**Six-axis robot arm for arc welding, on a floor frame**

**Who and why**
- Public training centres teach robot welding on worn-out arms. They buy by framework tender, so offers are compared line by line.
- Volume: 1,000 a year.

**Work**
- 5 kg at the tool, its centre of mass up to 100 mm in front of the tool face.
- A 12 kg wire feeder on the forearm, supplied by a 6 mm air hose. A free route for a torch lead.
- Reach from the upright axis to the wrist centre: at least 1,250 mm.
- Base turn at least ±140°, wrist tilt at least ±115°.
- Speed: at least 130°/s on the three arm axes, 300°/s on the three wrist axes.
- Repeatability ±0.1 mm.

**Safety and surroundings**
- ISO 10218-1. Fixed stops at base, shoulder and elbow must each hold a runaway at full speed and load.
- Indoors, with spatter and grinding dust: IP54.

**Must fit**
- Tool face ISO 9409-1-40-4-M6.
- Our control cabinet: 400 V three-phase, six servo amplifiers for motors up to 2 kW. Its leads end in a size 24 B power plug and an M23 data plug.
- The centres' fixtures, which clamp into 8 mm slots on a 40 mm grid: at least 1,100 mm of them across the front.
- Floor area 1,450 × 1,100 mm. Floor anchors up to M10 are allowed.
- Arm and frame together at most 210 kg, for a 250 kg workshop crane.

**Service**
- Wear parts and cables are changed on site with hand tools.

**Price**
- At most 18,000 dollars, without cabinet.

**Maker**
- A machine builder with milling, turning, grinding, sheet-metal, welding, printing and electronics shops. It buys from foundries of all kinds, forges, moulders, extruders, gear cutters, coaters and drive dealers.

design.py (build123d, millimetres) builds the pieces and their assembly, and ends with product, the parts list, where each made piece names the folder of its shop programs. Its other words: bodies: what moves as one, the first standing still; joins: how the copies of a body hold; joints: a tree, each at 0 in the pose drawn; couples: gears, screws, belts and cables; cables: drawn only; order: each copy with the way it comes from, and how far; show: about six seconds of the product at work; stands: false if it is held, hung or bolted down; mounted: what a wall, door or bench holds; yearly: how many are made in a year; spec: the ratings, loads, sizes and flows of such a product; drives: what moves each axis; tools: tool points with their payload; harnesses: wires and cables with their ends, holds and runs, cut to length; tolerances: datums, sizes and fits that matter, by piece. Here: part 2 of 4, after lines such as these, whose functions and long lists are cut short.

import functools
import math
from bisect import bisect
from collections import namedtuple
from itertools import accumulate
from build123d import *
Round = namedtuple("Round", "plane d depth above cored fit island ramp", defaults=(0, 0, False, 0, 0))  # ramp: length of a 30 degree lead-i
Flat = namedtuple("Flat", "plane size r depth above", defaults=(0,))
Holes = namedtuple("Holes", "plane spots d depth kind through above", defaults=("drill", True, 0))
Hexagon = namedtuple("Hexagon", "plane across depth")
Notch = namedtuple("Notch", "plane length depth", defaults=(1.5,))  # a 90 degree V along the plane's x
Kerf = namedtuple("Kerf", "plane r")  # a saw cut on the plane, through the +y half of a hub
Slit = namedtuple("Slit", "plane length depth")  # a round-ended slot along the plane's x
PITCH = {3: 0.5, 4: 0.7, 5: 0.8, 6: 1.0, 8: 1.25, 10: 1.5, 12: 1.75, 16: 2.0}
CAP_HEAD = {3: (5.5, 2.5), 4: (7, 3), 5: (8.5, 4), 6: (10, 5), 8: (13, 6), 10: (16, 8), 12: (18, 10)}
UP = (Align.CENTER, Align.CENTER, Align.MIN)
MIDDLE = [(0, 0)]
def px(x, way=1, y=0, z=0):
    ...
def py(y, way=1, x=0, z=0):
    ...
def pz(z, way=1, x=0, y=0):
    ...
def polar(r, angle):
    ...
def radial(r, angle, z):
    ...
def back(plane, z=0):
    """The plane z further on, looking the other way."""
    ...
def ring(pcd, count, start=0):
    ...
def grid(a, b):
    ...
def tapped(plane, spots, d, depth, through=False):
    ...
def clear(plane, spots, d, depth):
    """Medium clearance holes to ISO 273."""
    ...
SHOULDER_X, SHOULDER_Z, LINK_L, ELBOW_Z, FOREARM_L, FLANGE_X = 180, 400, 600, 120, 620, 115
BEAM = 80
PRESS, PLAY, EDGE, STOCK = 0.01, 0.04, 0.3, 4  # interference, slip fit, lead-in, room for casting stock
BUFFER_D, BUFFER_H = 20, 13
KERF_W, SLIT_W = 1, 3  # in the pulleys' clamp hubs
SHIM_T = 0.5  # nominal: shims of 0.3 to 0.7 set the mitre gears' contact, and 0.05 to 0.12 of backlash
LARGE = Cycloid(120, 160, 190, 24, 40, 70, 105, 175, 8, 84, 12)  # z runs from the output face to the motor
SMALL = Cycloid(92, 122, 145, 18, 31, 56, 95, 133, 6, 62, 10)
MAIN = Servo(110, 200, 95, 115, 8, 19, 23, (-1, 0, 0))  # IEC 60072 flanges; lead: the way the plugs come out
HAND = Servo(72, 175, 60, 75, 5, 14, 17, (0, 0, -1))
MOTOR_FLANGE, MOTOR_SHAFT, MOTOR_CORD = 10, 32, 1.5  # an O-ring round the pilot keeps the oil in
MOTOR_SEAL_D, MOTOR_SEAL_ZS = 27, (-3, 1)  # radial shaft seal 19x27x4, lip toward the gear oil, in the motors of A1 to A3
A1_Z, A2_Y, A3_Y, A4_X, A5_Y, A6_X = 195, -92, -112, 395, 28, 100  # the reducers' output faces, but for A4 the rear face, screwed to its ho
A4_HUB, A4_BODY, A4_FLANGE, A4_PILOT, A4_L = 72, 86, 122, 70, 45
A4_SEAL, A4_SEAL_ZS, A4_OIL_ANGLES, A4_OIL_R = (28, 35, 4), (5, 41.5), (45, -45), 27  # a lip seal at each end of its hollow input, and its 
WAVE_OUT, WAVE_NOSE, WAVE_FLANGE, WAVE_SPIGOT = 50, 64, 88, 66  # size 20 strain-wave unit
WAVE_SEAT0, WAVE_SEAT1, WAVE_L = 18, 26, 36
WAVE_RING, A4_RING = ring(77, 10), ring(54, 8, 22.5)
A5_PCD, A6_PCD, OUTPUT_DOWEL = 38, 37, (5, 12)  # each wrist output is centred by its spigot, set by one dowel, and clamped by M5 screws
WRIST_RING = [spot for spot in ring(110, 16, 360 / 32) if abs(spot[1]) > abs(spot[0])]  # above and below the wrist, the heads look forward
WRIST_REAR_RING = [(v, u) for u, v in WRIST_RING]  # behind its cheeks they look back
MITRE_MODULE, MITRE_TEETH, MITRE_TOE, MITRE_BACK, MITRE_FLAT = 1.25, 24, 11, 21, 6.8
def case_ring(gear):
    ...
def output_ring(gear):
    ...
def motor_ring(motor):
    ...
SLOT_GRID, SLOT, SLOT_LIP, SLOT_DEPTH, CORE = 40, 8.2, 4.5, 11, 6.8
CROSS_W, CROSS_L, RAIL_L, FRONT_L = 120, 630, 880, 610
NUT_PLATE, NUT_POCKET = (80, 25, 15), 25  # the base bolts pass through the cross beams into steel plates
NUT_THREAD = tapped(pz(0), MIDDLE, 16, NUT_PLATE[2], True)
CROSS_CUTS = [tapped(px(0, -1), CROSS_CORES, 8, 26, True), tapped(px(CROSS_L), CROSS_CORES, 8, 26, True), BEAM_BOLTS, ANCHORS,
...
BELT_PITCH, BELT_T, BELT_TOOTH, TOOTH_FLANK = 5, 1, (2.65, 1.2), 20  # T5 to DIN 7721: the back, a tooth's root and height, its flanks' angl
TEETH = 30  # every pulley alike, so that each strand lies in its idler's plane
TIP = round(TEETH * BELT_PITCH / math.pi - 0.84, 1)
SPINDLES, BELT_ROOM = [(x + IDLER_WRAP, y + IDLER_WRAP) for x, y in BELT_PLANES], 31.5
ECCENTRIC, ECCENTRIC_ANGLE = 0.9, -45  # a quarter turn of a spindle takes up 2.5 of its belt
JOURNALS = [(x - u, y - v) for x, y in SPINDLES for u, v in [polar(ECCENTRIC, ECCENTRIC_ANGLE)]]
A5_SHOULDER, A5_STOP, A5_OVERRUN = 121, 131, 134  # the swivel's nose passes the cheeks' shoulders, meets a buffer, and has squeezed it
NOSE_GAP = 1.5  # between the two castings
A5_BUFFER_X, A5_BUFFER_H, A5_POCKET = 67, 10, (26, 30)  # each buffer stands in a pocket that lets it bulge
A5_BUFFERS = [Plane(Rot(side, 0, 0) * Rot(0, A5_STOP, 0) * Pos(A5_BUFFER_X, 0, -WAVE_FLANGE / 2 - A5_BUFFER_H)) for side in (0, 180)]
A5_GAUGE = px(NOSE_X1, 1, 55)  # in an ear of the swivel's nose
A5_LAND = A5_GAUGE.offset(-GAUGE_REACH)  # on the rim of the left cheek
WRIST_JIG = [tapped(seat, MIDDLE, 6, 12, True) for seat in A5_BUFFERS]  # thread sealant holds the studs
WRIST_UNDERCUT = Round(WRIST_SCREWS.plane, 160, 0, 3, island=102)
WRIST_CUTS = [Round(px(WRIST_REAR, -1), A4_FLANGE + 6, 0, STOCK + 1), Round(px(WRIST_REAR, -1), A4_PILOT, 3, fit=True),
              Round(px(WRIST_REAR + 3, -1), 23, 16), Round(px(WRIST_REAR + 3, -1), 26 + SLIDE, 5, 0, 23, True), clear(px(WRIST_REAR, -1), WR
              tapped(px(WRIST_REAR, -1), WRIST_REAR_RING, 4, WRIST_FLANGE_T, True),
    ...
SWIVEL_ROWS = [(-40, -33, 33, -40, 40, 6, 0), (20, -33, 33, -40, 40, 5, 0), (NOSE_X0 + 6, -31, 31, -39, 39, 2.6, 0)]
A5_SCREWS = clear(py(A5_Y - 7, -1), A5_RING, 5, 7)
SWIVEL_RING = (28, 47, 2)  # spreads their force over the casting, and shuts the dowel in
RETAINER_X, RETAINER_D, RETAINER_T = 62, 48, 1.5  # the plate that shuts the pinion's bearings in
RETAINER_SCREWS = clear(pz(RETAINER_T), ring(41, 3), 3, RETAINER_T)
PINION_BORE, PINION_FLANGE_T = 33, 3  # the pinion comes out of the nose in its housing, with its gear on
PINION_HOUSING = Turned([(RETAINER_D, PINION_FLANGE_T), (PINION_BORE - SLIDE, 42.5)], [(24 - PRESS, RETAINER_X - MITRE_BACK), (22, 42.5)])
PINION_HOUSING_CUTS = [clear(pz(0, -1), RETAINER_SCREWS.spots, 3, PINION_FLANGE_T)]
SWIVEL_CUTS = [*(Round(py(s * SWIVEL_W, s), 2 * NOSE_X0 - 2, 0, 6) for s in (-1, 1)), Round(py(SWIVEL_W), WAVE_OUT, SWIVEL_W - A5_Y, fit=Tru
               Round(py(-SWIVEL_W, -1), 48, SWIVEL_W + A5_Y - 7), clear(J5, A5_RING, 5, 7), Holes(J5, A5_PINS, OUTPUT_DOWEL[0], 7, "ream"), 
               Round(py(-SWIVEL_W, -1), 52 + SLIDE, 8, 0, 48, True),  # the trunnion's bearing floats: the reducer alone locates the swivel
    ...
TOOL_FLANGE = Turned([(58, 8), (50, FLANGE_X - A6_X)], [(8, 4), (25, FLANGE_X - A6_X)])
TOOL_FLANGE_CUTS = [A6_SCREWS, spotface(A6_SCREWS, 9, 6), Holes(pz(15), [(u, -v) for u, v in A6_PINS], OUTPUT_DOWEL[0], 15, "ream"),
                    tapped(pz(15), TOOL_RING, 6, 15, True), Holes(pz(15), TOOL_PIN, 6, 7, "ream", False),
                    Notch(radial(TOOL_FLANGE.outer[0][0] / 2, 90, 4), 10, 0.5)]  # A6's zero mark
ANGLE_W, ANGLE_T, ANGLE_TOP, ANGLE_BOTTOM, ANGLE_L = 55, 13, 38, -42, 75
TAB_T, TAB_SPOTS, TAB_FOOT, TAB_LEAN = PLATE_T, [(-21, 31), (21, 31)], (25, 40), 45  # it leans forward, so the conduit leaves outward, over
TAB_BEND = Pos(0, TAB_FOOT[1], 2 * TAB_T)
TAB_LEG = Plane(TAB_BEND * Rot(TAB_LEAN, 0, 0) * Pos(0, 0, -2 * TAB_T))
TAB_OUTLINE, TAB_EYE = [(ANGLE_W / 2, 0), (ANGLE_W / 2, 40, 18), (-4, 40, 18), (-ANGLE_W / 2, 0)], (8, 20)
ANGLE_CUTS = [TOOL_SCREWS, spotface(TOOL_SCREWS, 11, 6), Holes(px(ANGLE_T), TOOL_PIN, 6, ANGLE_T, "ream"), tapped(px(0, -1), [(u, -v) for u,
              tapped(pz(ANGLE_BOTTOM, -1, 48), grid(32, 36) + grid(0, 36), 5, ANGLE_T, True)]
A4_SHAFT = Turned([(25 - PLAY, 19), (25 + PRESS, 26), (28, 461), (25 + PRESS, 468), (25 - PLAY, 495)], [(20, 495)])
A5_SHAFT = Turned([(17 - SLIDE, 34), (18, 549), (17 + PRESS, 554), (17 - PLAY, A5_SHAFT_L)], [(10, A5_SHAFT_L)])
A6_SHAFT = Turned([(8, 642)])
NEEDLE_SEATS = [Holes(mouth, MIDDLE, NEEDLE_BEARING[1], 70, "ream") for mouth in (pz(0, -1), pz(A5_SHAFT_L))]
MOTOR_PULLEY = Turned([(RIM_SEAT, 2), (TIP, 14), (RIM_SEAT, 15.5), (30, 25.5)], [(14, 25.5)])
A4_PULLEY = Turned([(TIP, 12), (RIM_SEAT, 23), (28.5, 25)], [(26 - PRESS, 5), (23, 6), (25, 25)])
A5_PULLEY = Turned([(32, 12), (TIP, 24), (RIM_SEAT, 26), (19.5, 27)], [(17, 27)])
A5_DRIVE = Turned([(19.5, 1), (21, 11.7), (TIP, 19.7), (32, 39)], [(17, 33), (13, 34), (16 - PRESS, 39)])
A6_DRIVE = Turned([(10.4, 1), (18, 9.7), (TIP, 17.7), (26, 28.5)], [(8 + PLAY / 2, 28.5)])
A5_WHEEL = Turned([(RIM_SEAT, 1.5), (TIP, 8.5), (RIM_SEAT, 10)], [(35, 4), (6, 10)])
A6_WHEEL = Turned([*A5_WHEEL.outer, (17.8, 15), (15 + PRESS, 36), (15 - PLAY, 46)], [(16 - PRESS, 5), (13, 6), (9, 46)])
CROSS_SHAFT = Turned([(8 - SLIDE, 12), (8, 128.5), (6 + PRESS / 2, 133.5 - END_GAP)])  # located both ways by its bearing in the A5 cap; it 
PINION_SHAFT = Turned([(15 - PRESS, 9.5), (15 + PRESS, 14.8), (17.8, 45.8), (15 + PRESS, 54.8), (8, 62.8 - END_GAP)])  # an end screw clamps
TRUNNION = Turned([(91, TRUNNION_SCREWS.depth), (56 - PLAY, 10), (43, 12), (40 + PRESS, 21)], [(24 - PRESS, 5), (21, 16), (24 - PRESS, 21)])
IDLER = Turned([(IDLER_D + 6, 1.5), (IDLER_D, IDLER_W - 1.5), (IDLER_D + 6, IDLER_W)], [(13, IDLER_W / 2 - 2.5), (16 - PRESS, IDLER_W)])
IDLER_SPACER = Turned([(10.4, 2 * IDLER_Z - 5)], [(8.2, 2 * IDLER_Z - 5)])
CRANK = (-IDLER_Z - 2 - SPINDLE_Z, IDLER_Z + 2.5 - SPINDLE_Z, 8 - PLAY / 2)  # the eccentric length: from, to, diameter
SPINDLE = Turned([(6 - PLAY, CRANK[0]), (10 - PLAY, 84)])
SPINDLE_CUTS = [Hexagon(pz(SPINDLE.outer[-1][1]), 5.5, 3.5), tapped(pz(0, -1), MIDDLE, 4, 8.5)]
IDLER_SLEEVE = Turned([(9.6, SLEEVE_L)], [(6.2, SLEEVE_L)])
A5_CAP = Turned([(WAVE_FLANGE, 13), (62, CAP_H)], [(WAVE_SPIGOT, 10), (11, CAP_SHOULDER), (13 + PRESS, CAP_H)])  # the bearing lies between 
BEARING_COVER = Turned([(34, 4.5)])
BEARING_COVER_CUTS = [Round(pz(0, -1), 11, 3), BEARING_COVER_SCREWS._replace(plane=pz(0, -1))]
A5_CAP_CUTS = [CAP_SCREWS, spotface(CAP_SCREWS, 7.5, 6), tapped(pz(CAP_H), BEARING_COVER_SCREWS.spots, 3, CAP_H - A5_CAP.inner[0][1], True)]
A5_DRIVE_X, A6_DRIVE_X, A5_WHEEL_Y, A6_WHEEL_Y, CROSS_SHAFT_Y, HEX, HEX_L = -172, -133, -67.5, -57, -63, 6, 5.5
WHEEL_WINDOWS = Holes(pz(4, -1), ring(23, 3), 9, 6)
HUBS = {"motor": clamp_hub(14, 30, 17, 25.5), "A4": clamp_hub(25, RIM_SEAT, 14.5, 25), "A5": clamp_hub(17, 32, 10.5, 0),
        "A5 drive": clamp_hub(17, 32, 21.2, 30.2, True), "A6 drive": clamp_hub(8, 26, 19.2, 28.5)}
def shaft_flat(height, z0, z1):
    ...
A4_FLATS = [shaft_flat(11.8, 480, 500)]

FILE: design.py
CROSS_SHAFT_CUTS = [Hexagon(pz(0, -1), HEX - PLAY, HEX_L), tapped(pz(0, -1), MIDDLE, 4, 10), tapped(pz(CROSS_SHAFT.outer[-1][1]), MIDDLE, 3, 7), shaft_flat(3.2, 116.9, 131)]
PINION_CUTS = [shaft_flat(MITRE_FLAT, -4, 10.3), shaft_flat(3.2, 55.1, 67)]
PINION_JIG = [tapped(pz(0, -1), MIDDLE, 6, 12), tapped(pz(PINION_SHAFT.outer[-1][1]), MIDDLE, 4, 12.5)]
SLEEVE_FLATS = [shaft_flat(MITRE_FLAT, 34, 48)]


# ================================================================== sculpted bodies
def section(x, y0, y1, z0, z1, n, mid, slope, side):
    """The outline across X at x: y0 to y1 wide at height mid, z0 to z1 high. n: 2 an ellipse, 3 full, 6 nearly square; (above, below) if they differ. Both halves lean in from mid by slope, the draft."""
    y, half, edges = (y0 + y1) / 2, (y1 - y0) / 2, []
    for high, power in zip((z1 - mid, z0 - mid), n if isinstance(n, tuple) else (n, n)):
        if abs(high) < 1e-6:
            edges.append(Edge.make_line((x, y1, mid), (x, y0, mid)))
            continue
        lean = min(slope * abs(high), 0.6 * half)
        turns = [k * math.pi / 400 for k in range(401)]
        rise = [abs(math.sin(t)) ** (2 / power) if 0 < k < 400 else 0 for k, t in enumerate(turns)]
        fine = [Vector(x, y + (half - lean * r) * math.copysign(abs(math.cos(t)) ** (2 / power), math.cos(t)), mid + high * r) for t, r in zip(turns, rise)]
        run = [0, *accumulate((b - a).length for a, b in zip(fine, fine[1:]))]
        spots = [(bisect(run, s := run[-1] * k / 12) - 1, s) for k in range(1, 12)]
        points = [fine[0], *(fine[i] + (fine[i + 1] - fine[i]) * ((s - run[i]) / (run[i + 1] - run[i])) for i, s in spots), fine[-1]]
        ways = [Vector(0, -lean, way * high).normalized() * (run[-1] / 12) for way in (1, -1)]
        edges.append(Edge.make_spline(points, ways, parameters=list(range(13)), scale=False))
    return Wire([edges[side < 0], Edge.make_line((x, y0, mid), (x, y1, mid))] if side else edges)


def rounded(s, depth, how):
    """Rows that close the end s over depth: a "dome", a barrel about "y" or "z" (which narrows at its tip, for draft), or "flat" with an edge of that radius."""
    x, y0, y1, z0, z1, n, mid = s
    y, out = (y0 + y1) / 2, []
    for f in (0.12, 0.2, 0.3, 0.4, 0.5, 0.6, 0.7, 0.8, 0.87, 0.93, 0.97, 0.99, 1):
        fy, fz = {"dome": (f, f), "y": (1, f), "z": (f, 1 - (1 - f) ** 4 * 1.3), "flat": (1, 1)}[how]
        edge = abs(depth) * (1 - f) * (how == "flat")
        out.append((x + depth * (1 - math.sqrt(1 - f * f)), y + (y0 - y) * fy + edge, y + (y1 - y) * fy - edge, mid + (z0 - mid) * fz + edge, mid + (z1 - mid) * fz - edge, n, mid))
    return out


def even(rows):
    """Rows at even steps, on curves that pass through the given ones and never overshoot them: a loft through uneven sections bulges."""
    flat = [(*r[:5], *(r[5] if isinstance(r[5], tuple) else (r[5], r[5])), r[6]) for r in rows]
    steps = [math.hypot(b[0] - a[0], max(abs(v - u) for u, v in zip(a[1:5], b[1:5]))) for a, b in zip(flat, flat[1:])]
    rates = [[(v - u) / h for u, v in zip(a, b)] for a, b, h in zip(flat, flat[1:], steps)]
    slopes = [rates[0], *([2 * p * q / (p + q) if p * q > 0 else 0 for p, q in zip(a, b)] for a, b in zip(rates, rates[1:])), rates[-1]]
    out, count = [], min(max(round(sum(steps) / 15), 20), 40)
    for i in range(count):
        s, k = i * sum(steps) / (count - 1), 0
        while k < len(steps) - 1 and s > steps[k]:
            s, k = s - steps[k], k + 1
        t, h = s / steps[k], steps[k]
        r = [(1 + 2 * t) * (1 - t) ** 2 * a + t * (1 - t) ** 2 * h * p + t * t * (3 - 2 * t) * b + t * t * (t - 1) * h * q for a, b, p, q in zip(flat[k], flat[k + 1], slopes[k], slopes[k + 1])]
        out.append((*r[:5], (r[5], r[6]), r[7]))
    return out


def laid(rows, wall, start, end, past):
    rows = [(*r[:5], r[5] if len(r) > 5 else 2.5, r[6] if len(r) > 6 else (r[3] + r[4]) / 2) for r in rows]
    if wall:
        slope = lambda k, i: (rows[min(k + 1, len(rows) - 1)][i] - rows[max(k - 1, 0)][i]) / (rows[min(k + 1, len(rows) - 1)][0] - rows[max(k - 1, 0)][0])
        rows = [(r[0], *(r[i] + wall * math.hypot(1, slope(k, i)) * (1 if i % 2 else -1) for i in range(1, 5)), *r[5:]) for k, r in enumerate(rows)]
    for way, how in ((1, start), (-1, end)):
        first, rest = (rows[0], rows[1:]) if way > 0 else (rows[-1], rows[-2::-1])
        first = (first[0] + way * (wall if how else -past * bool(wall)), *first[1:])
        rows = ((rounded(first, way * max(how[0] - wall, 1), how[1]) if how else [first]) + rest)[::way]
    return even(rows)


def body(rows, wall=0.0, start=None, end=None, side=0, past=1.0, draft=1.5, at=Plane.XY):
    """A smooth solid along X through rows (x, y0, y1, z0, z1, n, mid); n and mid may be left off; mid = z0 (a flat bottom) is for solid bodies with square or dome ends only.
    start, end: (depth, "dome", "y", "z" or "flat") closes that end inside the first or last x, round or with an edge radius, and the next row lies further in than depth; None cuts it square and leaves it open.
    With wall: the room inside, which runs past an open end. side: 1 or -1 gives only what lies above or below mid; a room then reaches 1 past it, so that a half shell is the one less the other. at: where X, Y and Z lie."""
    rows = [(*r[:6], r[6] - side * bool(wall)) for r in laid(rows, wall, start, end, past)]
    near = [(rows[max(k - 1, 0)], rows[min(k + 1, len(rows) - 1)]) for k in range(len(rows))]
    steep = [min(math.hypot(1, max(abs(b[1] - a[1]), abs(b[2] - a[2])) / (b[0] - a[0])), 4) for a, b in near]
    return Solid.make_loft([at * section(*r, math.tan(math.radians(draft)) * s, side) for r, s in zip(rows, steep)])


# ================================================================== shared features
def rod(plane, d, z0, z1):
    return Solid.make_cylinder(d / 2, z1 - z0, plane.offset(z0))


def taper(plane, d0, d1, z0, z1):
    return Solid.make_cone(d0 / 2, d1 / 2, z1 - z0, plane.offset(z0))


def outline(points, plane=Plane.XY):
    """A face through (u, v) or (u, v, corner radius)."""
    face = Face(Wire.make_polygon([p[:2] for p in points]))
    for u, v, r in (p for p in points if len(p) == 3):
        face = face.fillet_2d(r, [face.vertices().sort_by_distance((u, v, 0))[0]])
    return plane * (face if face.normal_at().Z > 0 else -face)


def oblong(w, h, r, plane=Plane.XY):
    return outline([(i * w / 2, j * h / 2, r) for i, j in ((-1, -1), (1, -1), (1, 1), (-1, 1))], plane)


def hexagon(across, plane=Plane.XY):
    return outline(ring(across / math.cos(math.pi / 6), 6, 30), plane)


def half(points):
    """The half section (r, z) of a round piece."""
    return outline(points, Plane.XZ)


def spun(points, plane):
    return plane * Solid.revolve(half(points), 360, Axis.Z)


def on(holes):
    """The place of each hole of a pattern."""
    return [holes.plane.location * Pos(*spot) for spot in holes.spots]


def drill_size(holes):
    return {"tap": round(holes.d - PITCH.get(holes.d, 0) + 0.01, 1), "ream": holes.d - 0.2}.get(holes.kind, holes.d)


def drill_depth(holes):
    """Blind holes are drilled deeper than they are tapped or reamed."""
    return holes.depth + (0 if holes.through else {"tap": 2 * PITCH.get(holes.d, 0), "ream": 1}.get(holes.kind, 0))


def removed(feature):
    """The solids that a machined feature takes away."""
    if isinstance(feature, Hexagon):
        return [Solid.extrude((hexagon(2 * feature.across, feature.plane) - hexagon(feature.across, feature.plane)).face(), feature.plane.z_dir * -feature.depth)]
    if isinstance(feature, Notch):
        vee = outline([(0, -feature.depth), (feature.depth + 1, 1), (-feature.depth - 1, 1)], Plane.YZ.offset(-feature.length / 2))
        return [feature.plane * Solid.extrude(vee, (feature.length, 0, 0))]
    if isinstance(feature, Kerf):
        return [Solid.extrude(outline([(-feature.r, 0), (feature.r, 0), (feature.r, feature.r), (-feature.r, feature.r)], pz(feature.plane.origin.Z)), feature.plane.z_dir * KERF_W)]
    if isinstance(feature, Slit):
        with BuildSketch(mode=Mode.PRIVATE) as slot:
            SlotCenterPoint((feature.length / 2, 0), (feature.length, 0), SLIT_W)
        return [feature.plane * Solid.extrude(slot.face(), (0, 0, -feature.depth))]
    if isinstance(feature, Flat):
        return [Solid.extrude(oblong(*feature.size, feature.r, feature.plane.offset(-feature.depth)), feature.plane.z_dir * (feature.depth + feature.above))]
    r, floor = feature.d / 2, -feature.depth
    if isinstance(feature, Round):
        lead_in = [(r, -feature.ramp), (r + feature.ramp * math.tan(math.pi / 6), 0)] if feature.ramp else [(r, -EDGE), (r + EDGE, 0)]
        mouth = lead_in if feature.fit else [(r, feature.above)]
        return [spun([(feature.island / 2, floor), (r, floor), *mouth, (feature.island / 2, feature.above)], feature.plane)]
    core, deep = drill_size(feature) / 2, -drill_depth(feature)
    cone = [(0, deep - core / math.tan(math.radians((118 if feature.kind == "jig" else 140) / 2)))]
    end = [*cone, (core, deep), (core, floor)] if deep < floor else cone if feature.kind in ("drill", "jig") and not feature.through else [(0, floor)]
    hole = spun([*end, (r, floor), (r, feature.above), (0, feature.above)], Plane.XY)
    return [place * hole for place in on(feature)]


def machine(features):
    """Cuts seats, pockets and holes into the part that is being built."""
    for feature in features:
        add(removed(feature), mode=Mode.SUBTRACT, clean=False)


def steps(sizes, way):
    """(r, z) along a stepped outside (way 1) or bore (way -1), each standing corner chamfered."""
    points, start = [], 0
    for k, (d, end) in enumerate(sizes):
        before, after = (way * (d - sizes[i][0]) > 4 * EDGE if 0 <= i < len(sizes) else True for i in (k - 1, k + 1))
        points += [(d / 2 - way * EDGE, start), (d / 2, start + EDGE)] if before else [(d / 2, start + (EDGE if abs(d - sizes[k - 1][0]) < EDGE else 0))]
        points += [(d / 2, end - EDGE), (d / 2 - way * EDGE, end)] if after else [(d / 2, end)]
        start = end
    return points


def belt_tooth(height=BELT_TOOTH[1]):
    """Half the width of a belt's tooth, so far from its root."""
    return BELT_TOOTH[0] / 2 - height * math.tan(math.radians(TOOTH_FLANK))


def pulley_teeth():
    """Each tooth of the pulley bar, from root to root: the gaps are as wide as the belt's teeth, and the tips' edges are eased."""
    crest = math.sqrt((TIP / 2) ** 2 - belt_tooth(0) ** 2)
    flank = [Vector(crest - deep, belt_tooth(deep)) for deep in (BELT_TOOTH[1] + 0.05, EDGE)] + [Vector(polar(TIP / 2, math.degrees((belt_tooth(0) + EDGE) / (TIP / 2))))]
    flank = [p.rotate(Axis.Z, -180 / TEETH) for p in flank]
    tooth = [*flank, Vector(TIP / 2, 0), *(Vector(p.X, -p.Y) for p in flank[::-1])]
    return [[p.rotate(Axis.Z, 360 * k / TEETH) for p in tooth] for k in range(TEETH)]


def turned(sizes, features=()):
    """A piece from the lathe, with its milled features."""
    bore = steps(sizes.inner, -1) if sizes.inner else [(0, 0), (0, sizes.outer[-1][1])]
    with BuildPart() as part:
        revolve(half(steps(sizes.outer, 1) + bore[::-1]), Axis.Z)
        machine(features)
    return part.part


def pulley(sizes, features=()):
    """A piece turned from pulley bar."""
    teeth = pulley_teeth()
    gaps = [outline([(p.X, p.Y) for p in (a[4] * 1.02, *a[4:], *b[:3], b[2] * 1.02)]) for a, b in zip(teeth, teeth[1:] + teeth[:1])]
    with BuildPart() as part:
        add(turned(sizes, features))
        extrude(gaps, sizes.outer[-1][1], dir=(0, 0, 1), mode=Mode.SUBTRACT)
    return part.part


def flat_ring(bore, outside, t, holes):
    with BuildPart() as part:
        Cylinder(outside / 2, t, align=UP)
        Hole(bore / 2)
        with Locations(*holes.spots):
            Hole(holes.d / 2)
    return part.part


def beyond(plane, size=60):
    """A block that stands on a plane, to trim a stop's face with."""
    return plane * Solid.make_box(size, size, size, Plane((-size / 2, -size / 2, 0)))


def folded(strip):
    """The section of a sheet that is bent square at each corner, with an inside radius of one thickness."""
    points = [Vector(*p) for p in strip.line]
    ways = [(b - a).normalized() for a, b in zip(points, points[1:])]
    sides = {1: [], -1: []}
    for p, a, b in zip(points, [ways[0], *ways], [*ways, ways[-1]]):
        turn = round(a.cross(b).Z)
        out = Vector(0, 0, 1).cross(a + b if turn else a) * (strip.t / 2)
        for s, side in sides.items():
            q = p + out * s
            side.append((q.X, q.Y, strip.t * (1 if s == turn else 2)) if turn else (q.X, q.Y))
    return outline(sides[-1] + sides[1][::-1], Plane.XZ)


def finished(blank, rooms, features):
    """A casting: its outside, less what the cores leave, machined."""
    with BuildPart() as part:
        add(blank, clean=False)
        for room in rooms:
            add(room, mode=Mode.SUBTRACT, clean=False)
        machine(features)
    return part.part


# ================================================================== floor frame
def beam_section(width):
    """Outline and hollows of the slotted profile, as (y, z) points."""
    slot = [(-SLOT / 2, 0), (-SLOT / 2, SLOT_LIP), (-10, SLOT_LIP), (-10, 7), (-6, SLOT_DEPTH)]
    slot += [(-u, v) for u, v in slot[::-1]]
    places = lambda size: [SLOT_GRID * (k + 0.5) - size / 2 for k in range(size // SLOT_GRID)]
    rim = []
    for (a, b), along, out in zip(((1, 0), (0, 1), (-1, 0), (0, -1)), (width, BEAM) * 2, (BEAM, width) * 2):
        side = [(2 - along / 2, 0), *((c + u, v) for c in places(along) for u, v in slot), (along / 2 - 2, 0)]
        rim += [(a * u - b * (v - out / 2), b * u + a * (v - out / 2)) for u, v in side]
    box = lambda y, z, w, h: [(y + i * w / 2, z + j * h / 2) for i, j in ((-1, -1), (1, -1), (1, 1), (-1, 1))]
    between = [c + SLOT_GRID / 2 for c in places(width)[:-1]]
    hollows = [box(y, 0, 22, 44) for y in between] + [box(y, z, 12, 10) for y in between for z in (-31, 31)] + [box(y, z, 5, 5) for y, z in grid(width - 10, BEAM - 10)]
    return rim, hollows, [(y, z) for y in places(width) for z in places(BEAM)]


def beam(width, length, features):
    rim, hollows, cores = beam_section(width)
    with BuildPart() as part:
        with BuildSketch(Plane.YZ):
            Polygon(*rim, align=None)
            for hollow in hollows:
                Polygon(*hollow, align=None, mode=Mode.SUBTRACT)
            with Locations(*cores):
                Circle(CORE / 2, mode=Mode.SUBTRACT)
        extrude(amount=length)
        machine(features)
    return part.part


def make_cross_beam():
    return beam(CROSS_W, CROSS_L, CROSS_CUTS)


def make_side_rail():
    return beam(BEAM, RAIL_L, RAIL_CUTS)


def make_left_front_beam():
    return beam(BEAM, FRONT_L, FRONT_CUTS[0])


def make_right_front_beam():
    return beam(BEAM, FRONT_L, FRONT_CUTS[1])


def make_nut_plate():
    with BuildPart() as part:
        Box(*NUT_PLATE, align=(Align.CENTER, Align.CENTER, Align.MAX))
        machine([NUT_THREAD])
    return part.part


# ================================================================== base, guard and connector box
def foot_outline(z):
    side = [(FOOT_CORNER, FOOT_CORNER, 22), (0, FOOT_SIDE, 160), (-FOOT_CORNER, FOOT_CORNER, 22), (-160, 76, 12), (FOOT_TAIL, 76, 14)]
    return outline([(FOOT_SIDE, 0, 160), *side, *((x, -y, r) for x, y, r in side[::-1])], pz(z))


def pillar(sizes):
    """A curved wall with round ends and a flared root, which the cable loop rolls past."""
    def level(z, outside, arc):
        r = PILLAR_R - sizes.t / 2
        with BuildSketch(pz(z), mode=Mode.PRIVATE) as sketch:
            SlotArc(Edge.make_three_point_arc(*(polar(r, sizes.angle + k * arc / 2) for k in (-1, 0, 1))), 2 * (outside - r))
        return sketch.sketch.face().outer_wire()

    wall = Solid.make_loft([level(FOOT_T, GUARD_R, sizes.arcs[0]), level(sizes.top, PILLAR_R, sizes.arcs[1])], ruled=True)
    root = Solid.make_loft([level(FOOT_T + 1, GUARD_R + 8, sizes.arcs[0]), level(FOOT_T + 18, GUARD_R - 2, sizes.arcs[0] - 1)], ruled=True)
    return [wall, root & rod(Plane.XY, 2 * PILLAR_R, 0, RIM_Z)]


@functools.cache
def base_blank():
    top, floor = A1_Z + 9, FOOT_T + 2
    with BuildPart() as part:
        extrude(foot_outline(-3), floor + 3, taper=2)
        revolve(half([(0, 5), (GUARD_R + 0.5, 5), (GUARD_R - 0.26, RIM_Z), (GUARD_R - 9, RIM_Z, 3), (GUARD_R - 11, floor + 1, 4), (84, floor + 1, 12), (67, top), (0, top)]), Axis.Z)  # pedestal
        add([taper(LOOP_LOW, 34, 30, -6, 2), *pillar(STOP_WALL), *pillar(GAUGE_PILLAR)])
    return part.part


def base_room():
    return spun([(0, -3), (76, -3), (57, A1_Z - 22, 4), (0, A1_Z - 22)], Plane.XY)


def make_base():
    return finished(base_blank(), [base_room()], BASE_CUTS + BASE_DRAIN + BASE_JIG)


def make_stop_block():
    with BuildPart() as part:
        with Locations((STOP_X + STOP_T / 2, 0, STOP_Z0)):
            Box(STOP_T, STOP_W, STOP_Z1 - STOP_Z0, align=UP)
        machine(STOP_CUTS + STOP_JIG)
    return part.part


def guard(shell):
    """One shell of the drum round the A1 cable loop."""
    outside, (angle, width, z0, z1) = GUARD_R + GUARD_T, shell.window
    arc = math.degrees(width / (GUARD_R + GUARD_T / 2))
    with BuildPart() as part:
        revolve(Rot(0, 0, -shell.arc / 2) * half([(GUARD_R, GUARD_Z0), (outside, GUARD_Z0), (outside, GUARD_Z1), (GUARD_R, GUARD_Z1)]), Axis.Z, shell.arc)
        machine(clear(radial(outside, a, GUARD_SCREW_Z), MIDDLE, 5, GUARD_T + 1) for a in shell.screws)
        revolve(Rot(0, 0, angle - arc / 2) * half([(GUARD_R - 1, z0), (outside + 1, z0), (outside + 1, z1), (GUARD_R - 1, z1)]), Axis.Z, arc, mode=Mode.SUBTRACT)
    return part.part


def make_front_guard():
    return guard(FRONT_GUARD)

def make_left_rear_guard():
    return guard(LEFT_GUARD)


def make_right_rear_guard():
    return guard(RIGHT_GUARD)


def make_connector_box():
    with BuildPart() as part:
        extrude(folded(BOX_STRIP), BOX_W / 2, both=True)
        machine(BOX_CUTS)
    return part.part


def make_box_lid():
    with BuildPart() as part:
        extrude(folded(LID_STRIP), BOX_L / 2, both=True)
        with Locations(*((v, u, LID_Z + BOX_T) for u, v in LID_SCREWS.spots)):
            Hole(LID_SCREWS.d / 2, BOX_T)
    return part.part


def make_lip_gasket():
    with BuildPart() as part:
        Box(BOX_LIP - 4, BOX_W - 4, LIP_SEAL_T, align=UP)
        with Locations(*((0, v) for u, v in LID_SCREWS.spots if u > 0)):
            Hole(LID_SCREWS.d / 2)
    return part.part


def make_resolver_board():
    with BuildPart() as part:
        Box(BOARD_L, BOARD_W, BOARD_T, align=UP)
        with Locations(*BOARD_HOLES):
            Hole(1.6)
    return part.part


# ================================================================== rotating column
A2_AXIS = py(0, 1, SHOULDER_X, SHOULDER_Z)


def eased(solid, r):
    """With all its edges rounded but those of its underside."""
    underside = solid.faces().sort_by(Axis.Z)[0].edges()
    return solid.fillet(r, [edge for edge in solid.edges() if edge not in underside])


def a2_landing():
    """Its front is the seat of the stop pad."""
    side = outline([(96, DISC_Z), (225, DISC_Z), (225, LANDING_Z), (96, LANDING_Z)], py(LANDING_YS[1], -1))
    return eased(Solid.extrude(side, (0, LANDING_YS[0] - LANDING_YS[1], 0)) - beyond(PAD_SEAT, 70), 4)


def a2_horn():
    """A step in its top is the seat of the rear stop pad."""
    horn = Solid.extrude_taper(outline(HORN, py(HORN_YS[0], -1)), (0, HORN_YS[1] - HORN_YS[0], 0), 1.5)
    return eased(horn - beyond(REAR_PAD_SEAT, 56), 3)


@functools.cache
def column_blank():
    seat, motor = A2_Y + LARGE.seat1 - 3, A1_Z + LARGE.stack + 3
    with BuildPart() as part:
        revolve(half([(0, DISC_Z), (DISC_R, DISC_Z), (DISC_R, DISC_Z + 18, 6), (92, DISC_Z + 36, 12), (80, motor), (0, motor)]), Axis.Z)
        revolve(Rot(0, 0, 180 - EAR_ARC / 2) * half([(92, DISC_Z), (EAR_R, DISC_Z), (EAR_R, DISC_Z + DOG_FOOT[2] + 25, 4), (92, DISC_Z + 44)]), Axis.Z, EAR_ARC)
        add([eased(Solid.extrude(outline(TONGUE, pz(DISC_Z)), (0, 0, TONGUE_Z - DISC_Z)), 3), a2_landing(), a2_horn(), taper(A2_LAND, 12, 11, -3, 2)])
        extrude(oblong(48, 22, 4, py(-140, -1, -2, DISC_Z + 12)), -138 - SHELF.origin.Y, taper=1.5)  # seat of the conduit shelf
        add(body(CHEEK, at=Plane((0, 0, 0), (0, 0, 1), (0, 1, 0))))
        add(spun([(0, seat), (NECK_R - 1, seat), (NECK_R, BARREL_Y0, 3), (BARREL_R - 0.5, BARREL_Y0, 5), (BARREL_R, 0), (BARREL_R - 2, BARREL_Y1, 5), (0, BARREL_Y1)], A2_AXIS))
    return part.part


def column_rooms():
    """The wells of the two motors, and a pocket under the shoulder."""
    floor = A2_Y + LARGE.stack + 3
    return [Solid.extrude(oblong(MAIN.side + 22, MAIN.side + 70, 24, pz(A1_Z + LARGE.stack + 2.5)), (0, 0, 225)) - (a2_horn() - beyond(py(-67, 1, 0, 300), 300)),
            spun([(0, floor), (MOTOR_WELL_R - 2, floor, 5), (MOTOR_WELL_R, BARREL_Y1), (MOTOR_WELL_R + 1, 110), (0, 110)], A2_AXIS),
            Solid.extrude(outline([(104, DISC_Z - 10), (140, DISC_Z - 10), (140, 294, 8), (76, 366, 5), (76, 306, 8), (104, 276, 8)], py(-42, -1)), (0, 92, 0))]


def make_column():
    return finished(column_blank(), column_rooms(), COLUMN_CUTS + COLUMN_JIG)


def make_stop_dog():
    flank = [(-DOG_R - s * DOG_T / 2, DOG_W / 2 + s * DOG_T / 2 * math.tan(math.radians(DOG_LEAN))) for s in (-1, 1)]
    with BuildPart() as part:
        extrude(outline(flank + [(x, -y) for x, y in flank[::-1]], pz(DISC_Z)), -DOG_H)
        with Locations((-DOG_R, 0, DISC_Z)):
            Box(*DOG_FOOT, align=UP)
        machine(DOG_CUTS)
    return part.part


def make_conduit_shelf():
    with BuildPart() as part:
        extrude(outline(SHELF_OUTLINE), SHELF_T)
        machine([SHELF_SCREWS, *SHELF_JIG])
    return part.part


# ================================================================== link arm
def drafted(face, height):
    """A boss that stands to both sides of the parting, with draft."""
    upper, lower = (Solid.extrude_taper(f, f.normal_at() * height, 2) for f in (face, -face))
    return upper.fuse(lower)


@functools.cache
def link_blank():
    with BuildPart() as part:
        add(body(LINK_ROWS, start=(90, "y"), end=(68, "y")))
        for x, face, r, _ in LINK_HUBS:
            add(rod(py(face, 1, x), 2 * r, -36, 6))
        for (x, y), t in zip(LUGS, LUG_TS):
            add(drafted(outline([(x - 30, y - 50), (x + 22, y - 50), (x + LUG_R - 1, y + LUG_R, 11), (x - LUG_R, y + LUG_R, 11)]), t / 2 + 2))
            fillet(part.edges(Select.NEW), 4)
        add(drafted(oblong(92, 16, 4, pz(0, 1, LINK_HOLDER_XS[1], LINK_PAD_Y + 5)), 38))
        x, y, z = A2_GAUGE.origin
        loft([oblong(48, 19, 4, pz(z - 50, 1, x + 6, y + 4)), oblong(22, 14, 4, pz(z + 12, 1, x, y + 5.5))])  # the gauge's ear
    return part.part


@functools.cache
def link_rooms():
    """The hollow, thickened under the holders, and the two recesses that it opens into."""
    hollow = body(LINK_ROOM) - Solid.extrude(oblong(96, 24, 6, pz(-40, 1, LINK_HOLDER_XS[1], LINK_PAD_Y + 7)), (0, 0, 80))
    floors = [screws.plane.offset(2) for screws in (A2_SCREWS, A3_SCREWS)]
    return [hollow, *(spun([(0, 0), (r, 0, 5), (r + 6, 110), (0, 113)], floor) for floor, (*_, r) in zip(floors, LINK_HUBS))]


def make_link_arm():
    return finished(link_blank(), link_rooms(), LINK_CUTS + LINK_JIG)


def make_clamp_ring():
    return flat_ring(*CLAMP_RING, A3_SCREWS)


def bridge_section():
    """An arch over the thick conduit, as (y, z) points."""
    side = [(20.5, 34), (20.5, 0), (BRIDGE_W / 2, 0), (BRIDGE_W / 2, BRIDGE_H - 2), (BRIDGE_W / 2 - 2, BRIDGE_H)]
    return [(10, BRIDGE_H - 6), *side, *((-y, z) for y, z in side[::-1]), (-10, BRIDGE_H - 6)]


def make_holder_bridge():
    with BuildPart() as part:
        extrude(outline(bridge_section(), Plane.YZ), BRIDGE_L / 2, both=True)
        machine(BRIDGE_CUTS)
    return part.part


# ================================================================== arm housing
@functools.cache
def arm_blank():
    seat, face = A3_Y + SMALL.seat1, A3_Y + SMALL.stack
    with BuildPart() as part:
        add(body(ARM_ROWS))
        add(spun([(0, seat), (73, seat), (73, seat + 24, 4), (66, seat + 32, 4), (64, face), (0, face)], py(0)))
        add(rod(py(0), 142, seat + 10, face) & Solid.extrude(outline([(-60, -22), (-47, 10, 60), (-24, 34), (-24, 52), (-60, 52)], px(40)), (40, 0, 0)))  # the hub's band sweeps out toward the filler
        loft([oblong(122, 54, 10, pz(0, 1, 0, -49)), oblong(150, 60, 14, pz(60, 1, 0, -49)), oblong(160, 64, 14, pz(ELBOW_Z, 1, -2, -49))], ruled=True)
        stop = Solid.make_loft([oblong(66, 46, 6, pz(-16, 1, 80, -83)).outer_wire(), oblong(72, 50, 6, pz(104, 1, 79, -82)).outer_wire()])
        add(stop - beyond(Plane(Rot(0, -A3_STOP, 0) * Pos(-LINK_L, 0, 0) * back(BUFFER_SEATS[0], BUFFER_H).location), 110))  # front stop, and seat of the conduit holder
        x, y, z = A3_GAUGE.origin
        extrude(oblong(54, 22, 10, Plane((0.83 * x, y - 11, 0.83 * z), (x, 0, z), (0, 1, 0))), 13)  # the gauge's ear
        add(taper(pz(56, 1, -78, -94), 24, 28, 0, 30))  # rear stop
        add([taper(ARM_FILLER, 26, 22, -24, 0), taper(ARM_DRAIN, 26, 20, -14, 2)])
        for x, y in PLATE_SPOTS:
            add(taper(pz(PLATE_Z, 1, x, y), 24, 18, -24, 2))
    return part.part


@functools.cache
def arm_rooms():
    """The tube's hollow, the funnel that leads the A4 shaft's bearing into the web, and the belt room behind it."""
    return [body(ARM_ROOM), taper(px(ARM_WEB, 1, 0, ELBOW_Z), 27, 53, 5, 18),
            Solid.extrude(oblong(2 * MOTOR_PITCH + 70, 72, 34, px(ARM_WEB, -1, 0, ELBOW_Z)), (ARM_REAR - ARM_WEB - 35, 0, 0))]


def make_arm_housing():
    return finished(arm_blank(), arm_rooms(), ARM_CUTS + ARM_JIG)


@functools.cache
def mount_blank():
    with BuildPart() as part:
        extrude(oblong(MOUNT_W, MOUNT_H, 5, px(ARM_REAR + 2, -1)), ARM_REAR - MOUNT_X + 4, taper=1.5)
        extrude(oblong(HAND.side + 3, HAND.side + 3, 8, px(MOUNT_X, -1)), MOUNT_X - MOUNT_BOSS_X + 2, taper=1.5)
        add(taper(px(MOUNT_BOSS_X), 50, 44, -3, ARM_REAR - MOUNT_BOSS_X + 3), mode=Mode.SUBTRACT)
    return part.part


def make_motor_mount():
    return finished(mount_blank(), [], MOUNT_CUTS)


def make_motor_plate():
    with BuildPart() as part:
        extrude(outline(SLIDER), -SLIDER_T)
        machine(SLIDER_CUTS)
    return part.part


def make_dress_plate():
    local = lambda plane: Plane(PLATE_PLACE.inverse() * plane.location)
    with BuildPart() as part:
        extrude(folded(PLATE_STRIP), PLATE_STRIP.width / 2, both=True)
        with Locations((PLATE_Y[0], PLATE_TAB[0], 0)):
            Box(14, PLATE_STRIP.width, 2 * PLATE_TAB[1], mode=Mode.SUBTRACT)
        machine([clear(local(pz(PLATE_Z + PLATE_T)), PLATE_SPOTS + PLATE_SPARES, 6, PLATE_T), Holes(local(PLATE_FITTINGS[0]), MIDDLE, FITTING_HOLE, PLATE_T)])
    return part.part


def make_entry_bracket():
    local, side = lambda plane: Plane(ENTRY_PLACE.inverse() * plane.location), ENTRY_STRIP.width / 2
    ear = side - 2 * (ENTRY_Y[1] - ENTRY_EYE[0])
    with BuildPart() as part:
        extrude(folded(ENTRY_STRIP), side, both=True)
        extrude(outline([(-side, 0), (side, 0), (side, ENTRY_H, 19), (ear, ENTRY_H, 19), (ear, 18, 4), (-side, 18, 4)], px(ENTRY_X[0])), ENTRY_X[1] - ENTRY_X[0], mode=Mode.INTERSECT)
        machine([ENTRY_SCREWS._replace(plane=local(ENTRY_SCREWS.plane)), Holes(local(PLATE_FITTINGS[1]), MIDDLE, FITTING_HOLE, PLATE_T)])
    return part.part


def make_a4_housing():
    return turned(A4_HOUSING, A4_HOUSING_CUTS + A4_HOUSING_PORTS)


# ================================================================== wrist
def pear(sizes, y, less=0):
    """The outline of the wrist's side opening and its cover."""
    rear, high, r = sizes[0] + less, sizes[1] - less, sizes[2] - less
    blend, corner = sizes[3] + less, 6
    x = -math.sqrt((r + blend) ** 2 - (high + blend) ** 2)
    meet = (x * r / (r + blend), (high + blend) * r / (r + blend))
    with BuildSketch(mode=Mode.PRIVATE) as sketch:
        with BuildLine():
            FilletPolyline((x, -high), (rear, -high), (rear, high), (x, high), radius=corner)
            for s in (-1, 1):
                TangentArc((x, s * high), (meet[0], s * meet[1]), tangent=(1, 0))
            ThreePointArc(meet, (r, 0), (meet[0], -meet[1]))
        make_face()
    return py(y, -1) * sketch.face()


def nose_ends(angle):
    return [Plane((0, 0, 0), (0, 1, 0), (x, 0, z)) for s in (-1, 1) for x, z in [polar(1, s * angle)]]


def nose_sweep(more, angle=A5_OVERRUN):
    """The room that the swivel's nose takes at that angle, either way."""
    return [rod(end, WAVE_FLANGE + 2 * more, NOSE_X0 - 1 - more, 125) for end in nose_ends(angle)]


def wrist_scoops():
    """Hollows outside the casting: for the nose, for its gauge, and for the two screws beside the cover."""
    gauge = [Solid.extrude(oblong(40, 23, 4, Plane(end.location * Pos(A5_GAUGE.origin.Y, 0, NOSE_X0 - 1 - NOSE_GAP))), end.z_dir * 45)
             for end in nose_ends(A5_OVERRUN) + nose_ends(A5_SHOULDER)]
    return [*nose_sweep(NOSE_GAP), *nose_sweep(NOSE_GAP, A5_SHOULDER), *gauge, *(spun([(0, 0), (5, 0), (5, 22), (0, 34)], px(WRIST_REAR + 12, 1, *spot)) for spot in sorted(WRIST_RING)[:2])]


@functools.cache
def wrist_blank():
    with BuildPart() as part:
        add(body(WRIST_ROWS, end=(54, "y")))
        add(spun([(0, 0), (A4_FLANGE / 2, 0), (A4_FLANGE / 2, WRIST_FLANGE_T + 1), (44, WRIST_FLANGE_T + 3.5), (0, WRIST_FLANGE_T + 3.5)], px(WRIST_REAR)))
        loft([pear(PEAR, SEAM_Y), pear(PEAR, -36), pear(PEAR, -26, 7)], ruled=True)
        add(drafted(oblong(15, 15, 2, pz(0, 1, A5_LAND.origin.X - 5.5, A5_LAND.origin.Y - 1)), 7))  # the gauge's land
    return part.part


@functools.cache
def wrist_rooms():
    """The fork's gap, the pulley room, the belt room, the front idlers' room and the buffers' pockets."""
    gap = outline([(80, -70), (80, 70), (-111, 70), (-70, 15, 8), (-70, -15, 8), (-111, -70)], py(-FORK))
    pulleys = Solid.extrude(outline([(-163, -33), (-111, -33, 6), (-92, -10, 6), (-92, 10, 6), (-111, 33, 6), (-163, 33)], py(-50)), (0, 90, 0))
    bosses = [Solid.extrude(oblong(20, 12, 3, py(-36, -1, JOURNALS[0][0], s * (BELT_ROOM + 6))), (0, -30, 0)) for s in (-1, 1)]
    belts = Solid.extrude(pear(PEAR_OPENING, TRUNNION_Y + 2), (0, -20, 0)).cut(*nose_sweep(5), *bosses)
    return [Solid.extrude(gap, (0, 2 * FORK, 0)), pulleys & Solid.extrude(oblong(110, 2 * BELT_ROOM, 20, px(-170, 1, -19)), (100, 0, 0)), belts,
            Solid.extrude(oblong(37, 60, 18, pz(-BELT_ROOM, 1, SPINDLES[1][0], SPINDLES[1][1] - 12)), (0, 0, 2 * BELT_ROOM)), *(taper(seat, *A5_POCKET, 0, 14) for seat in A5_BUFFERS)]


def make_wrist_body():
    return finished(wrist_blank(), wrist_scoops() + wrist_rooms(), [WRIST_UNDERCUT, *WRIST_CUTS, *WRIST_JIG])


@functools.cache
def cover_blank():
    with BuildPart() as part:
        loft([pear(PEAR, SEAM_Y + 1.5), pear(PEAR, SEAM_Y - 9, 0.5), pear(PEAR, COVER_Y + 3, 4), pear(PEAR, COVER_Y, 8)], ruled=True)
        add(taper(py(COVER_Y, -1), 46, 42, -1, 1))
    return part.part


def cover_room():
    return Solid.make_loft([pear(COVER_INSIDE, y, less).outer_wire() for y, less in ((SEAM_Y + 1.5, 0), (COVER_Y + 7, 1), (COVER_Y + 4.5, 3.5))], ruled=True)


def make_wrist_cover():
    return finished(cover_blank(), [cover_room()], COVER_CUTS)


def make_cover_gasket():
    with BuildPart() as part:
        extrude(py(0, -1).to_local_coords(pear(PEAR, 0) - pear(PEAR_OPENING, 0)), GASKET_T, dir=(0, 0, 1))
        with Locations(*COVER_SPOTS):
            Hole(COVER_SCREWS.d / 2)
    return part.part


@functools.cache
def swivel_blank():
    with BuildPart() as part:
        add(body(SWIVEL_ROWS, start=(40, "y")))
        add(spun([(0, NOSE_X0 - 4), (WAVE_FLANGE / 2, NOSE_X0 + 1.5, 2), (WAVE_FLANGE / 2, NOSE_X1), (0, NOSE_X1)], px(0)))
        add(drafted(oblong(14, 28, 3, pz(0, 1, NOSE_X1 - 5, A5_GAUGE.origin.Y - 4)), 9))  # the gauge's ear
    return part.part


def make_swivel_housing():
    return finished(swivel_blank(), [], SWIVEL_CUTS)


def make_swivel_ring():
    return flat_ring(*SWIVEL_RING, A5_SCREWS)


def make_bearing_retainer():
    return flat_ring(21, RETAINER_D, RETAINER_T, RETAINER_SCREWS)


def make_pinion_housing():
    return turned(PINION_HOUSING, PINION_HOUSING_CUTS)


def make_pinion_shim():
    return flat_ring(PINION_BORE + 0.5, RETAINER_D, SHIM_T, RETAINER_SCREWS)


def make_trunnion_shim():
    return flat_ring(round(TRUNNION.outer[1][0]) + 0.5, TRUNNION.outer[0][0], SHIM_T, TRUNNION_SCREWS)


def make_trunnion():
    return turned(TRUNNION, [TRUNNION_SCREWS])


def make_a5_cap():
    return turned(A5_CAP, A5_CAP_CUTS)

def make_bearing_cover():
    return turned(BEARING_COVER, BEARING_COVER_CUTS)


def make_tool_flange():
    return turned(TOOL_FLANGE, TOOL_FLANGE_CUTS)


def angle_section():
    """As (z, x) points."""
    inner = ANGLE_BOTTOM + ANGLE_T
    return [(ANGLE_BOTTOM, 0), (ANGLE_TOP, 0), (ANGLE_TOP, ANGLE_T), (inner + 2, ANGLE_T), (inner, ANGLE_T + 2), (inner, ANGLE_L), (ANGLE_BOTTOM, ANGLE_L)]


def make_tool_angle():
    with BuildPart() as part:
        extrude(outline(angle_section(), Plane.ZX), ANGLE_W / 2, both=True)
        machine(ANGLE_CUTS)
    return part.part


def make_conduit_tab():
    (low, high), side = TAB_FOOT, ANGLE_W / 2
    with BuildPart() as part:
        extrude(outline([(-side, low, 2), (side, low, 2), (side, high), (-side, high)]), TAB_T)
        revolve(part.faces().sort_by(Axis.Y)[-1], Axis(TAB_BEND.position, (1, 0, 0)), TAB_LEAN)
        extrude(outline(TAB_OUTLINE, TAB_LEG), TAB_T)
        machine([clear(pz(TAB_T), TAB_SPOTS, 4, TAB_T), Holes(TAB_LEG.offset(TAB_T), [TAB_EYE], FITTING_HOLE, TAB_T)])
    return part.part


# ================================================================== shafts and pulleys
def make_a4_shaft():
    return turned(A4_SHAFT, A4_FLATS)


def make_a5_shaft():
    return turned(A5_SHAFT, NEEDLE_SEATS)


def make_a6_shaft():
    return turned(A6_SHAFT)


def clamped_pulley(sizes, hub):
    return pulley(sizes, [*hub.milled, hub.screw, hub.thread])


def make_motor_pulley():
    return clamped_pulley(MOTOR_PULLEY, HUBS["motor"])


def make_a4_pulley():
    return clamped_pulley(A4_PULLEY, HUBS["A4"])


def make_a5_pulley():
    return clamped_pulley(A5_PULLEY, HUBS["A5"])


def make_a5_drive_pulley():
    return clamped_pulley(A5_DRIVE, HUBS["A5 drive"])


def make_a6_drive_pulley():
    return clamped_pulley(A6_DRIVE, HUBS["A6 drive"])


def make_a5_wheel():
    with BuildPart() as part:
        add(pulley(A5_WHEEL, [WHEEL_WINDOWS]))
        extrude(hexagon(HEX), A5_WHEEL.outer[-1][1], mode=Mode.SUBTRACT)
    return part.part


def make_a6_wheel():
    return pulley(A6_WHEEL, SLEEVE_FLATS)


def make_cross_shaft():
    return turned(CROSS_SHAFT, CROSS_SHAFT_CUTS)


def make_pinion_shaft():
    return turned(PINION_SHAFT, PINION_CUTS + PINION_JIG)


def make_idler():
    return turned(IDLER)


def make_idler_spindle():
    start, end, d = CRANK
    with BuildPart() as part:
        add(turned(SPINDLE, SPINDLE_CUTS))
        add(spun([(d / 2, start), (d, start), (d, end), (d / 2, end)], pz(0, 1, ECCENTRIC)), mode=Mode.SUBTRACT)
    return part.part


def make_idler_sleeve():
    return turned(IDLER_SLEEVE)


def make_idler_spacer():
    return turned(IDLER_SPACER)


# ================================================================== bought units
def unit(*solids, less=()):
    with BuildPart() as part:
        add(list(solids))
        for hollow in less:
            add(hollow, mode=Mode.SUBTRACT)
    return part.part


def block(x0, x1, y0, y1, z0, z1):
    return Solid.make_box(x1 - x0, y1 - y0, z1 - z0, Plane((x0, y0, z0)))


def rods(spots, d, z0, z1):
    return [rod(pz(0, 1, *spot), d, z0, z1) for spot in spots]


def disc(d, z0, z1, bore=0):
    return spun([(bore / 2, z0), (d / 2, z0), (d / 2, z1), (bore / 2, z1)], Plane.XY)


def hex_bar(across, z0, z1):
    return Solid.extrude(hexagon(across, pz(z0)), (0, 0, z1 - z0))


def d_bore(d, flat, z0, z1):
    return disc(d, z0, z1) - block(flat, d, -d, d, z0, z1)


def motor_inside(motor):
    """Radius of the stator's seat, place of the rear bearing, and depth to the corner grooves."""
    notch = round(motor.pcd / math.sqrt(8) - CAP_HEAD[motor.screw][0] / 2 - 2.5)
    return round(notch * math.sqrt(2) - 4), motor.length - 80, notch


def motor_sockets(motor):
    """The mouths of the power and the resolver socket."""
    size = motor.plug + 3
    spots = [Vector(s * (size / 2 + 2), motor.side / 2 + size, motor.length - z) for s, z in ((1, 78), (-1, 15))]
    return [Plane(spot + Vector(motor.lead) * size / 2, (0, 1, 0), motor.lead) for spot in spots]


def make_motor_case(motor):
    seat, wall, notch = motor_inside(motor)
    size, bearing = motor.plug + 3, motor.shaft + 18

    def length(less, z0, z1):
        a = motor.side / 2 - less
        corner = [(a, notch - 3, 3), (notch + 4, notch), (notch, notch, 1.5), (notch, notch + 4), (notch - 3, a, 3)]
        return Solid.extrude(outline([(c * u - s * v, s * u + c * v, *r) for c, s in ((1, 0), (0, 1), (-1, 0), (0, -1)) for u, v, *r in corner], pz(z0)), (0, 0, z1 - z0))

    with BuildPart() as part:
        extrude(oblong(motor.side, motor.side, motor.side / 10), MOTOR_FLANGE)
        add([length(0, MOTOR_FLANGE, 24), length(1.5, 24, wall + 16), length(0, wall + 16, motor.length - 32), length(1, motor.length - 32, motor.length - 30),
             length(0, motor.length - 30, motor.length), disc(motor.pilot - PLAY, -3, 0), taper(Plane.XY, 0.44 * motor.side, 0.38 * motor.side, motor.length, motor.length + 10)])
        for mouth in motor_sockets(motor):
            add([Solid.extrude(oblong(1.5 * size + 4, size, 5, mouth.shift_origin(mouth.origin - (0, size / 4 + 2, 0))), mouth.z_dir * -size), rod(mouth, motor.plug, 0, 10)])
        for hollow in (disc(2 * seat, 12, wall), disc(2 * seat, wall + 10, motor.length - 5), disc(bearing, 2, wall + 10), disc(motor.shaft + 0.4, -3, 2), rods(motor_ring(motor), motor.screw + 0.8, 0, MOTOR_FLANGE)):
            add(hollow, mode=Mode.SUBTRACT)
        if motor is not HAND:
            add(disc(MOTOR_SEAL_D, *MOTOR_SEAL_ZS), mode=Mode.SUBTRACT)
    return part.part


def make_motor_stator(motor):
    seat, wall, _ = motor_inside(motor)
    return unit(disc(2 * seat, 26, wall - 14, 1.2 * seat + 1), disc(2 * seat - 5, 15, wall - 3, 1.2 * seat + 5))


def make_motor_rotor(motor):
    seat, wall, _ = motor_inside(motor)
    rotor = [disc(motor.shaft - PRESS, -MOTOR_SHAFT, motor.length - 8), disc(motor.shaft + 5, 12, wall), disc(1.2 * seat, 26, wall - 14)]
    if motor is HAND:
        return unit(*rotor)
    return unit(*rotor, block(0, motor.shaft / 2 + 2.5, -3, 3, 2 - MOTOR_SHAFT, -10), less=[disc(5, -MOTOR_SHAFT, 16 - MOTOR_SHAFT)])


def make_motor_bearing(motor):
    return unit(disc(motor.shaft + 18, 0, 10, motor.shaft + PLAY))


def make_motor_seal(motor):
    lip, seat, (oil, air) = (motor.shaft - PRESS) / 2, MOTOR_SEAL_D / 2, MOTOR_SEAL_ZS
    return unit(spun([(lip, air), (seat, air), (seat, oil), (seat - 1, oil), (seat - 1, air - 1), (lip + 1.5, air - 1), (lip + 1, oil + 0.5), (lip, oil + 0.5)], Plane.XY))


def make_motor_brake(motor):
    seat, wall, _ = motor_inside(motor)
    return unit(disc(2 * seat, wall + 10, wall + 32, motor.shaft + 10), disc(2 * seat - 8, wall + 32, wall + 40, motor.shaft + 1))


def make_motor_resolver(motor):
    seat = motor_inside(motor)[0]
    return unit(disc(2 * seat, motor.length - 30, motor.length - 26, motor.shaft + 1), disc(37, motor.length - 26, motor.length - 10, motor.shaft + 1))


def make_o_ring(bore, cord):
    return unit(Solid.make_torus((bore + cord) / 2, cord / 2))


def cycloid_inside(gear):
    """Where the output flange ends and the hold flange starts; the cranks' circle; the pins' circle."""
    return round(0.34 * gear.length), gear.length - 21, round(0.3 * gear.out), gear.out / 2 + 4


THROW, PIN_D, PINS = 1.3, 5, 40


def make_cycloid_case(gear):
    front, hold, _, pins = cycloid_inside(gear)
    r, seat, z = (gear.body - PLAY) / 2, gear.body / 2 - 8, gear.seat1 + 6
    wall = [(seat, 7), (r, 7), (r, gear.seat0), (gear.flange / 2, gear.seat0, 2), (gear.flange / 2, gear.seat1), (r, gear.seat1), (r, z), (r - 1.6, z), (r - 1.6, z + 2.8), (r, z + 2.8),
            (r, gear.length - 1), (r - 1, gear.length), (seat, gear.length), (seat, hold), (pins, hold), (pins, front), (seat, front)]
    return unit(spun(wall, Plane.XY), *rods(ring(2 * pins, PINS, 4.5), PIN_D, front + 0.5, hold - 0.5), less=[rods(case_ring(gear), gear.screw + 0.8, gear.seat0, gear.seat1)])


def make_cycloid_carrier(gear):
    """The large one has an oil way through its middle."""
    front, hold, cranks, _ = cycloid_inside(gear)
    out, race = gear.out - PLAY, gear.out - 8 - PLAY
    return unit(disc(out, 0, front - 8), disc(race, front - 8, front), *rods(ring(2 * cranks + 4, 3, 60), 0.7 * cranks, front, hold), disc(race, hold, hold + 8), disc(out, hold + 8, gear.length - 9),
                less=[rods(ring(2 * cranks, 3), cranks / 2, 6, gear.length), disc(22, 8, gear.length), disc(8, 0 if gear is LARGE else 6, 8), rods(output_ring(gear), gear.out_screw, 0, 1.5 * gear.out_screw + 1)])


def make_cycloid_disc(gear):
    """Its lobes are drawn clear of the pins"""
    front, hold, cranks, pins = cycloid_inside(gear)
    lobes, mean, t = PINS - 1, pins - PIN_D / 2 - 2 * THROW - 0.3, (hold - front) / 2 - 1
    rim = [Edge.make_three_point_arc(*(polar(mean + (i == 1) * THROW * (-1) ** k, (2 * k + i) * 90 / lobes) for i in range(3))) for k in range(2 * lobes)]
    return unit(Solid.extrude(Face(Wire(rim)), (0, 0, t)), less=[rods(ring(2 * cranks, 3), 0.7 * cranks, 0, t), rods(ring(2 * cranks + 4, 3, 60), 0.7 * cranks + 4, 0, t), disc(24, 0, t)])


def disc_places(gear):
    front, hold, *_ = cycloid_inside(gear)
    return [Pos(THROW, 0, front + 0.5), Pos(-THROW, 0, (front + hold) / 2 + 0.5)]


def make_cycloid_crank(gear):
    front, hold, cranks, _ = cycloid_inside(gear)
    return unit(disc(cranks / 2, 6, gear.length - 1), *(place * disc(0.7 * cranks, 0, (hold - front) / 2 - 1) for place in disc_places(gear)), disc(1.4 * cranks, gear.length - 8, gear.length - 1))


def make_cycloid_bearing(gear):
    return unit(disc(gear.body - 16, 0, 8, gear.out - 8))


def make_cycloid_seal(gear):
    lip, seat, z = gear.out / 2, gear.body / 2 - 8, cycloid_inside(gear)[0] - 8
    return unit(spun([(lip, 7), (seat, 7), (seat, z), (seat - 1.5, z), (seat - 1.5, 8.5), (lip + 2, 8.5), (lip + 1, z - 1), (lip, z - 1)], Plane.XY))


def make_input_gear(gear):
    end = gear.stack - MOTOR_SHAFT
    return unit(disc(0.6 * cycloid_inside(gear)[2] - 0.4, gear.length - 9, gear.length), disc(30, gear.length, gear.stack - 8),
                less=[disc(MAIN.shaft, end, gear.stack), block(0, MAIN.shaft / 2 + 2.8, -3, 3, end, gear.stack), disc(5.5, 0, end)])


def make_wave_case():
    r = WAVE_OUT / 2
    wall = [(r, 2.5), ((WAVE_NOSE - PLAY) / 2, 2.5, 1), ((WAVE_NOSE - PLAY) / 2, WAVE_SEAT0), (WAVE_FLANGE / 2, WAVE_SEAT0, 1), (WAVE_FLANGE / 2, WAVE_SEAT1), ((WAVE_SPIGOT - PLAY) / 2, WAVE_SEAT1),
            ((WAVE_SPIGOT - PLAY) / 2, WAVE_L - 0.5, 1), (r + 1.1, WAVE_L - 0.5), (r + 1.1, 25), (r + 3, 25), (r + 3, 14), (r, 14), (r, 13), (r + 3.5, 9.5), (r, 6)]
    return unit(spun(wall, Plane.XY), less=[rods(WAVE_RING, 4.5, WAVE_SEAT0, WAVE_SEAT1), removed(Notch(radial(WAVE_NOSE / 2, -90, 5), 8, 0.5))])


def make_wave_output(spots, pins, bore):
    """The crossed-roller bearing's inner ring with the flexspline's cup."""
    r = (WAVE_OUT - PLAY) / 2
    cup = [(bore / 2, 0), (r, 0), (r, 6), (r + 3.5, 9.5), (r, 13), (r, 15), (r + 1, 15), (r + 1, 34), (r, 34), (r, 16.5), (bore / 2, 16.5)]
    return unit(spun(cup, Plane.XY), *([] if bore else [disc(8 - PLAY, -3.5, 0)]), less=[rods(spots, 5, 0, 10.5), rods(pins, OUTPUT_DOWEL[0], 0, OUTPUT_DOWEL[1] / 2)])


def make_wave_generator():
    return unit(disc(WAVE_OUT - 0.1, 26, 34), less=[d_bore(8 + PLAY, 3.2, 26, 34), disc(8.6, 33.4, 34), disc(38, 26, 28, 16)])


def make_a4_hub():
    r, seal = (A4_HUB - PLAY) / 2, A4_SEAL[1] / 2
    return unit(spun([(seal, 0), (r, 0), (r, 10), (r + 4, 14), (r, 18), (r, 20), (32, 20), (32, 34), (31, 34), (31, 13), (seal, 13)], Plane.XY),
                less=[rods(A4_RING, 5, 0, 11.5), rods([polar(A4_OIL_R, angle) for angle in A4_OIL_ANGLES], 4, 0, 13)])


def make_a4_output():
    r, under = A4_HUB / 2, A4_L - 8
    wall = [(r, 5), (A4_BODY / 2, 5), (A4_BODY / 2, under), (A4_FLANGE / 2, under, 1), (A4_FLANGE / 2, A4_L, 0.5), ((A4_PILOT - PLAY) / 2, A4_L), ((A4_PILOT - PLAY) / 2, A4_L + 3, 0.5),
            (11.75, A4_L + 3), (11.75, A4_L + 1.5), (A4_SEAL[1] / 2, A4_L + 1.5), (A4_SEAL[1] / 2, A4_L - 4), (32.1, A4_L - 4), (32.1, 23), (r, 23), (r, 18), (r + 4, 14), (r, 10)]
    return unit(spun(wall, Plane.XY), less=[rods(WRIST_RING, 4, under, A4_L), rods(WRIST_REAR_RING, 4.5, under, A4_L), rods(WRIST_REAR_RING, 8, under, under + 4),
                                           rods(TUBE_RING, 6.6, under, A4_L), removed(Notch(radial(A4_BODY / 2, A4_OIL_ANGLES[0], 20), 12))])
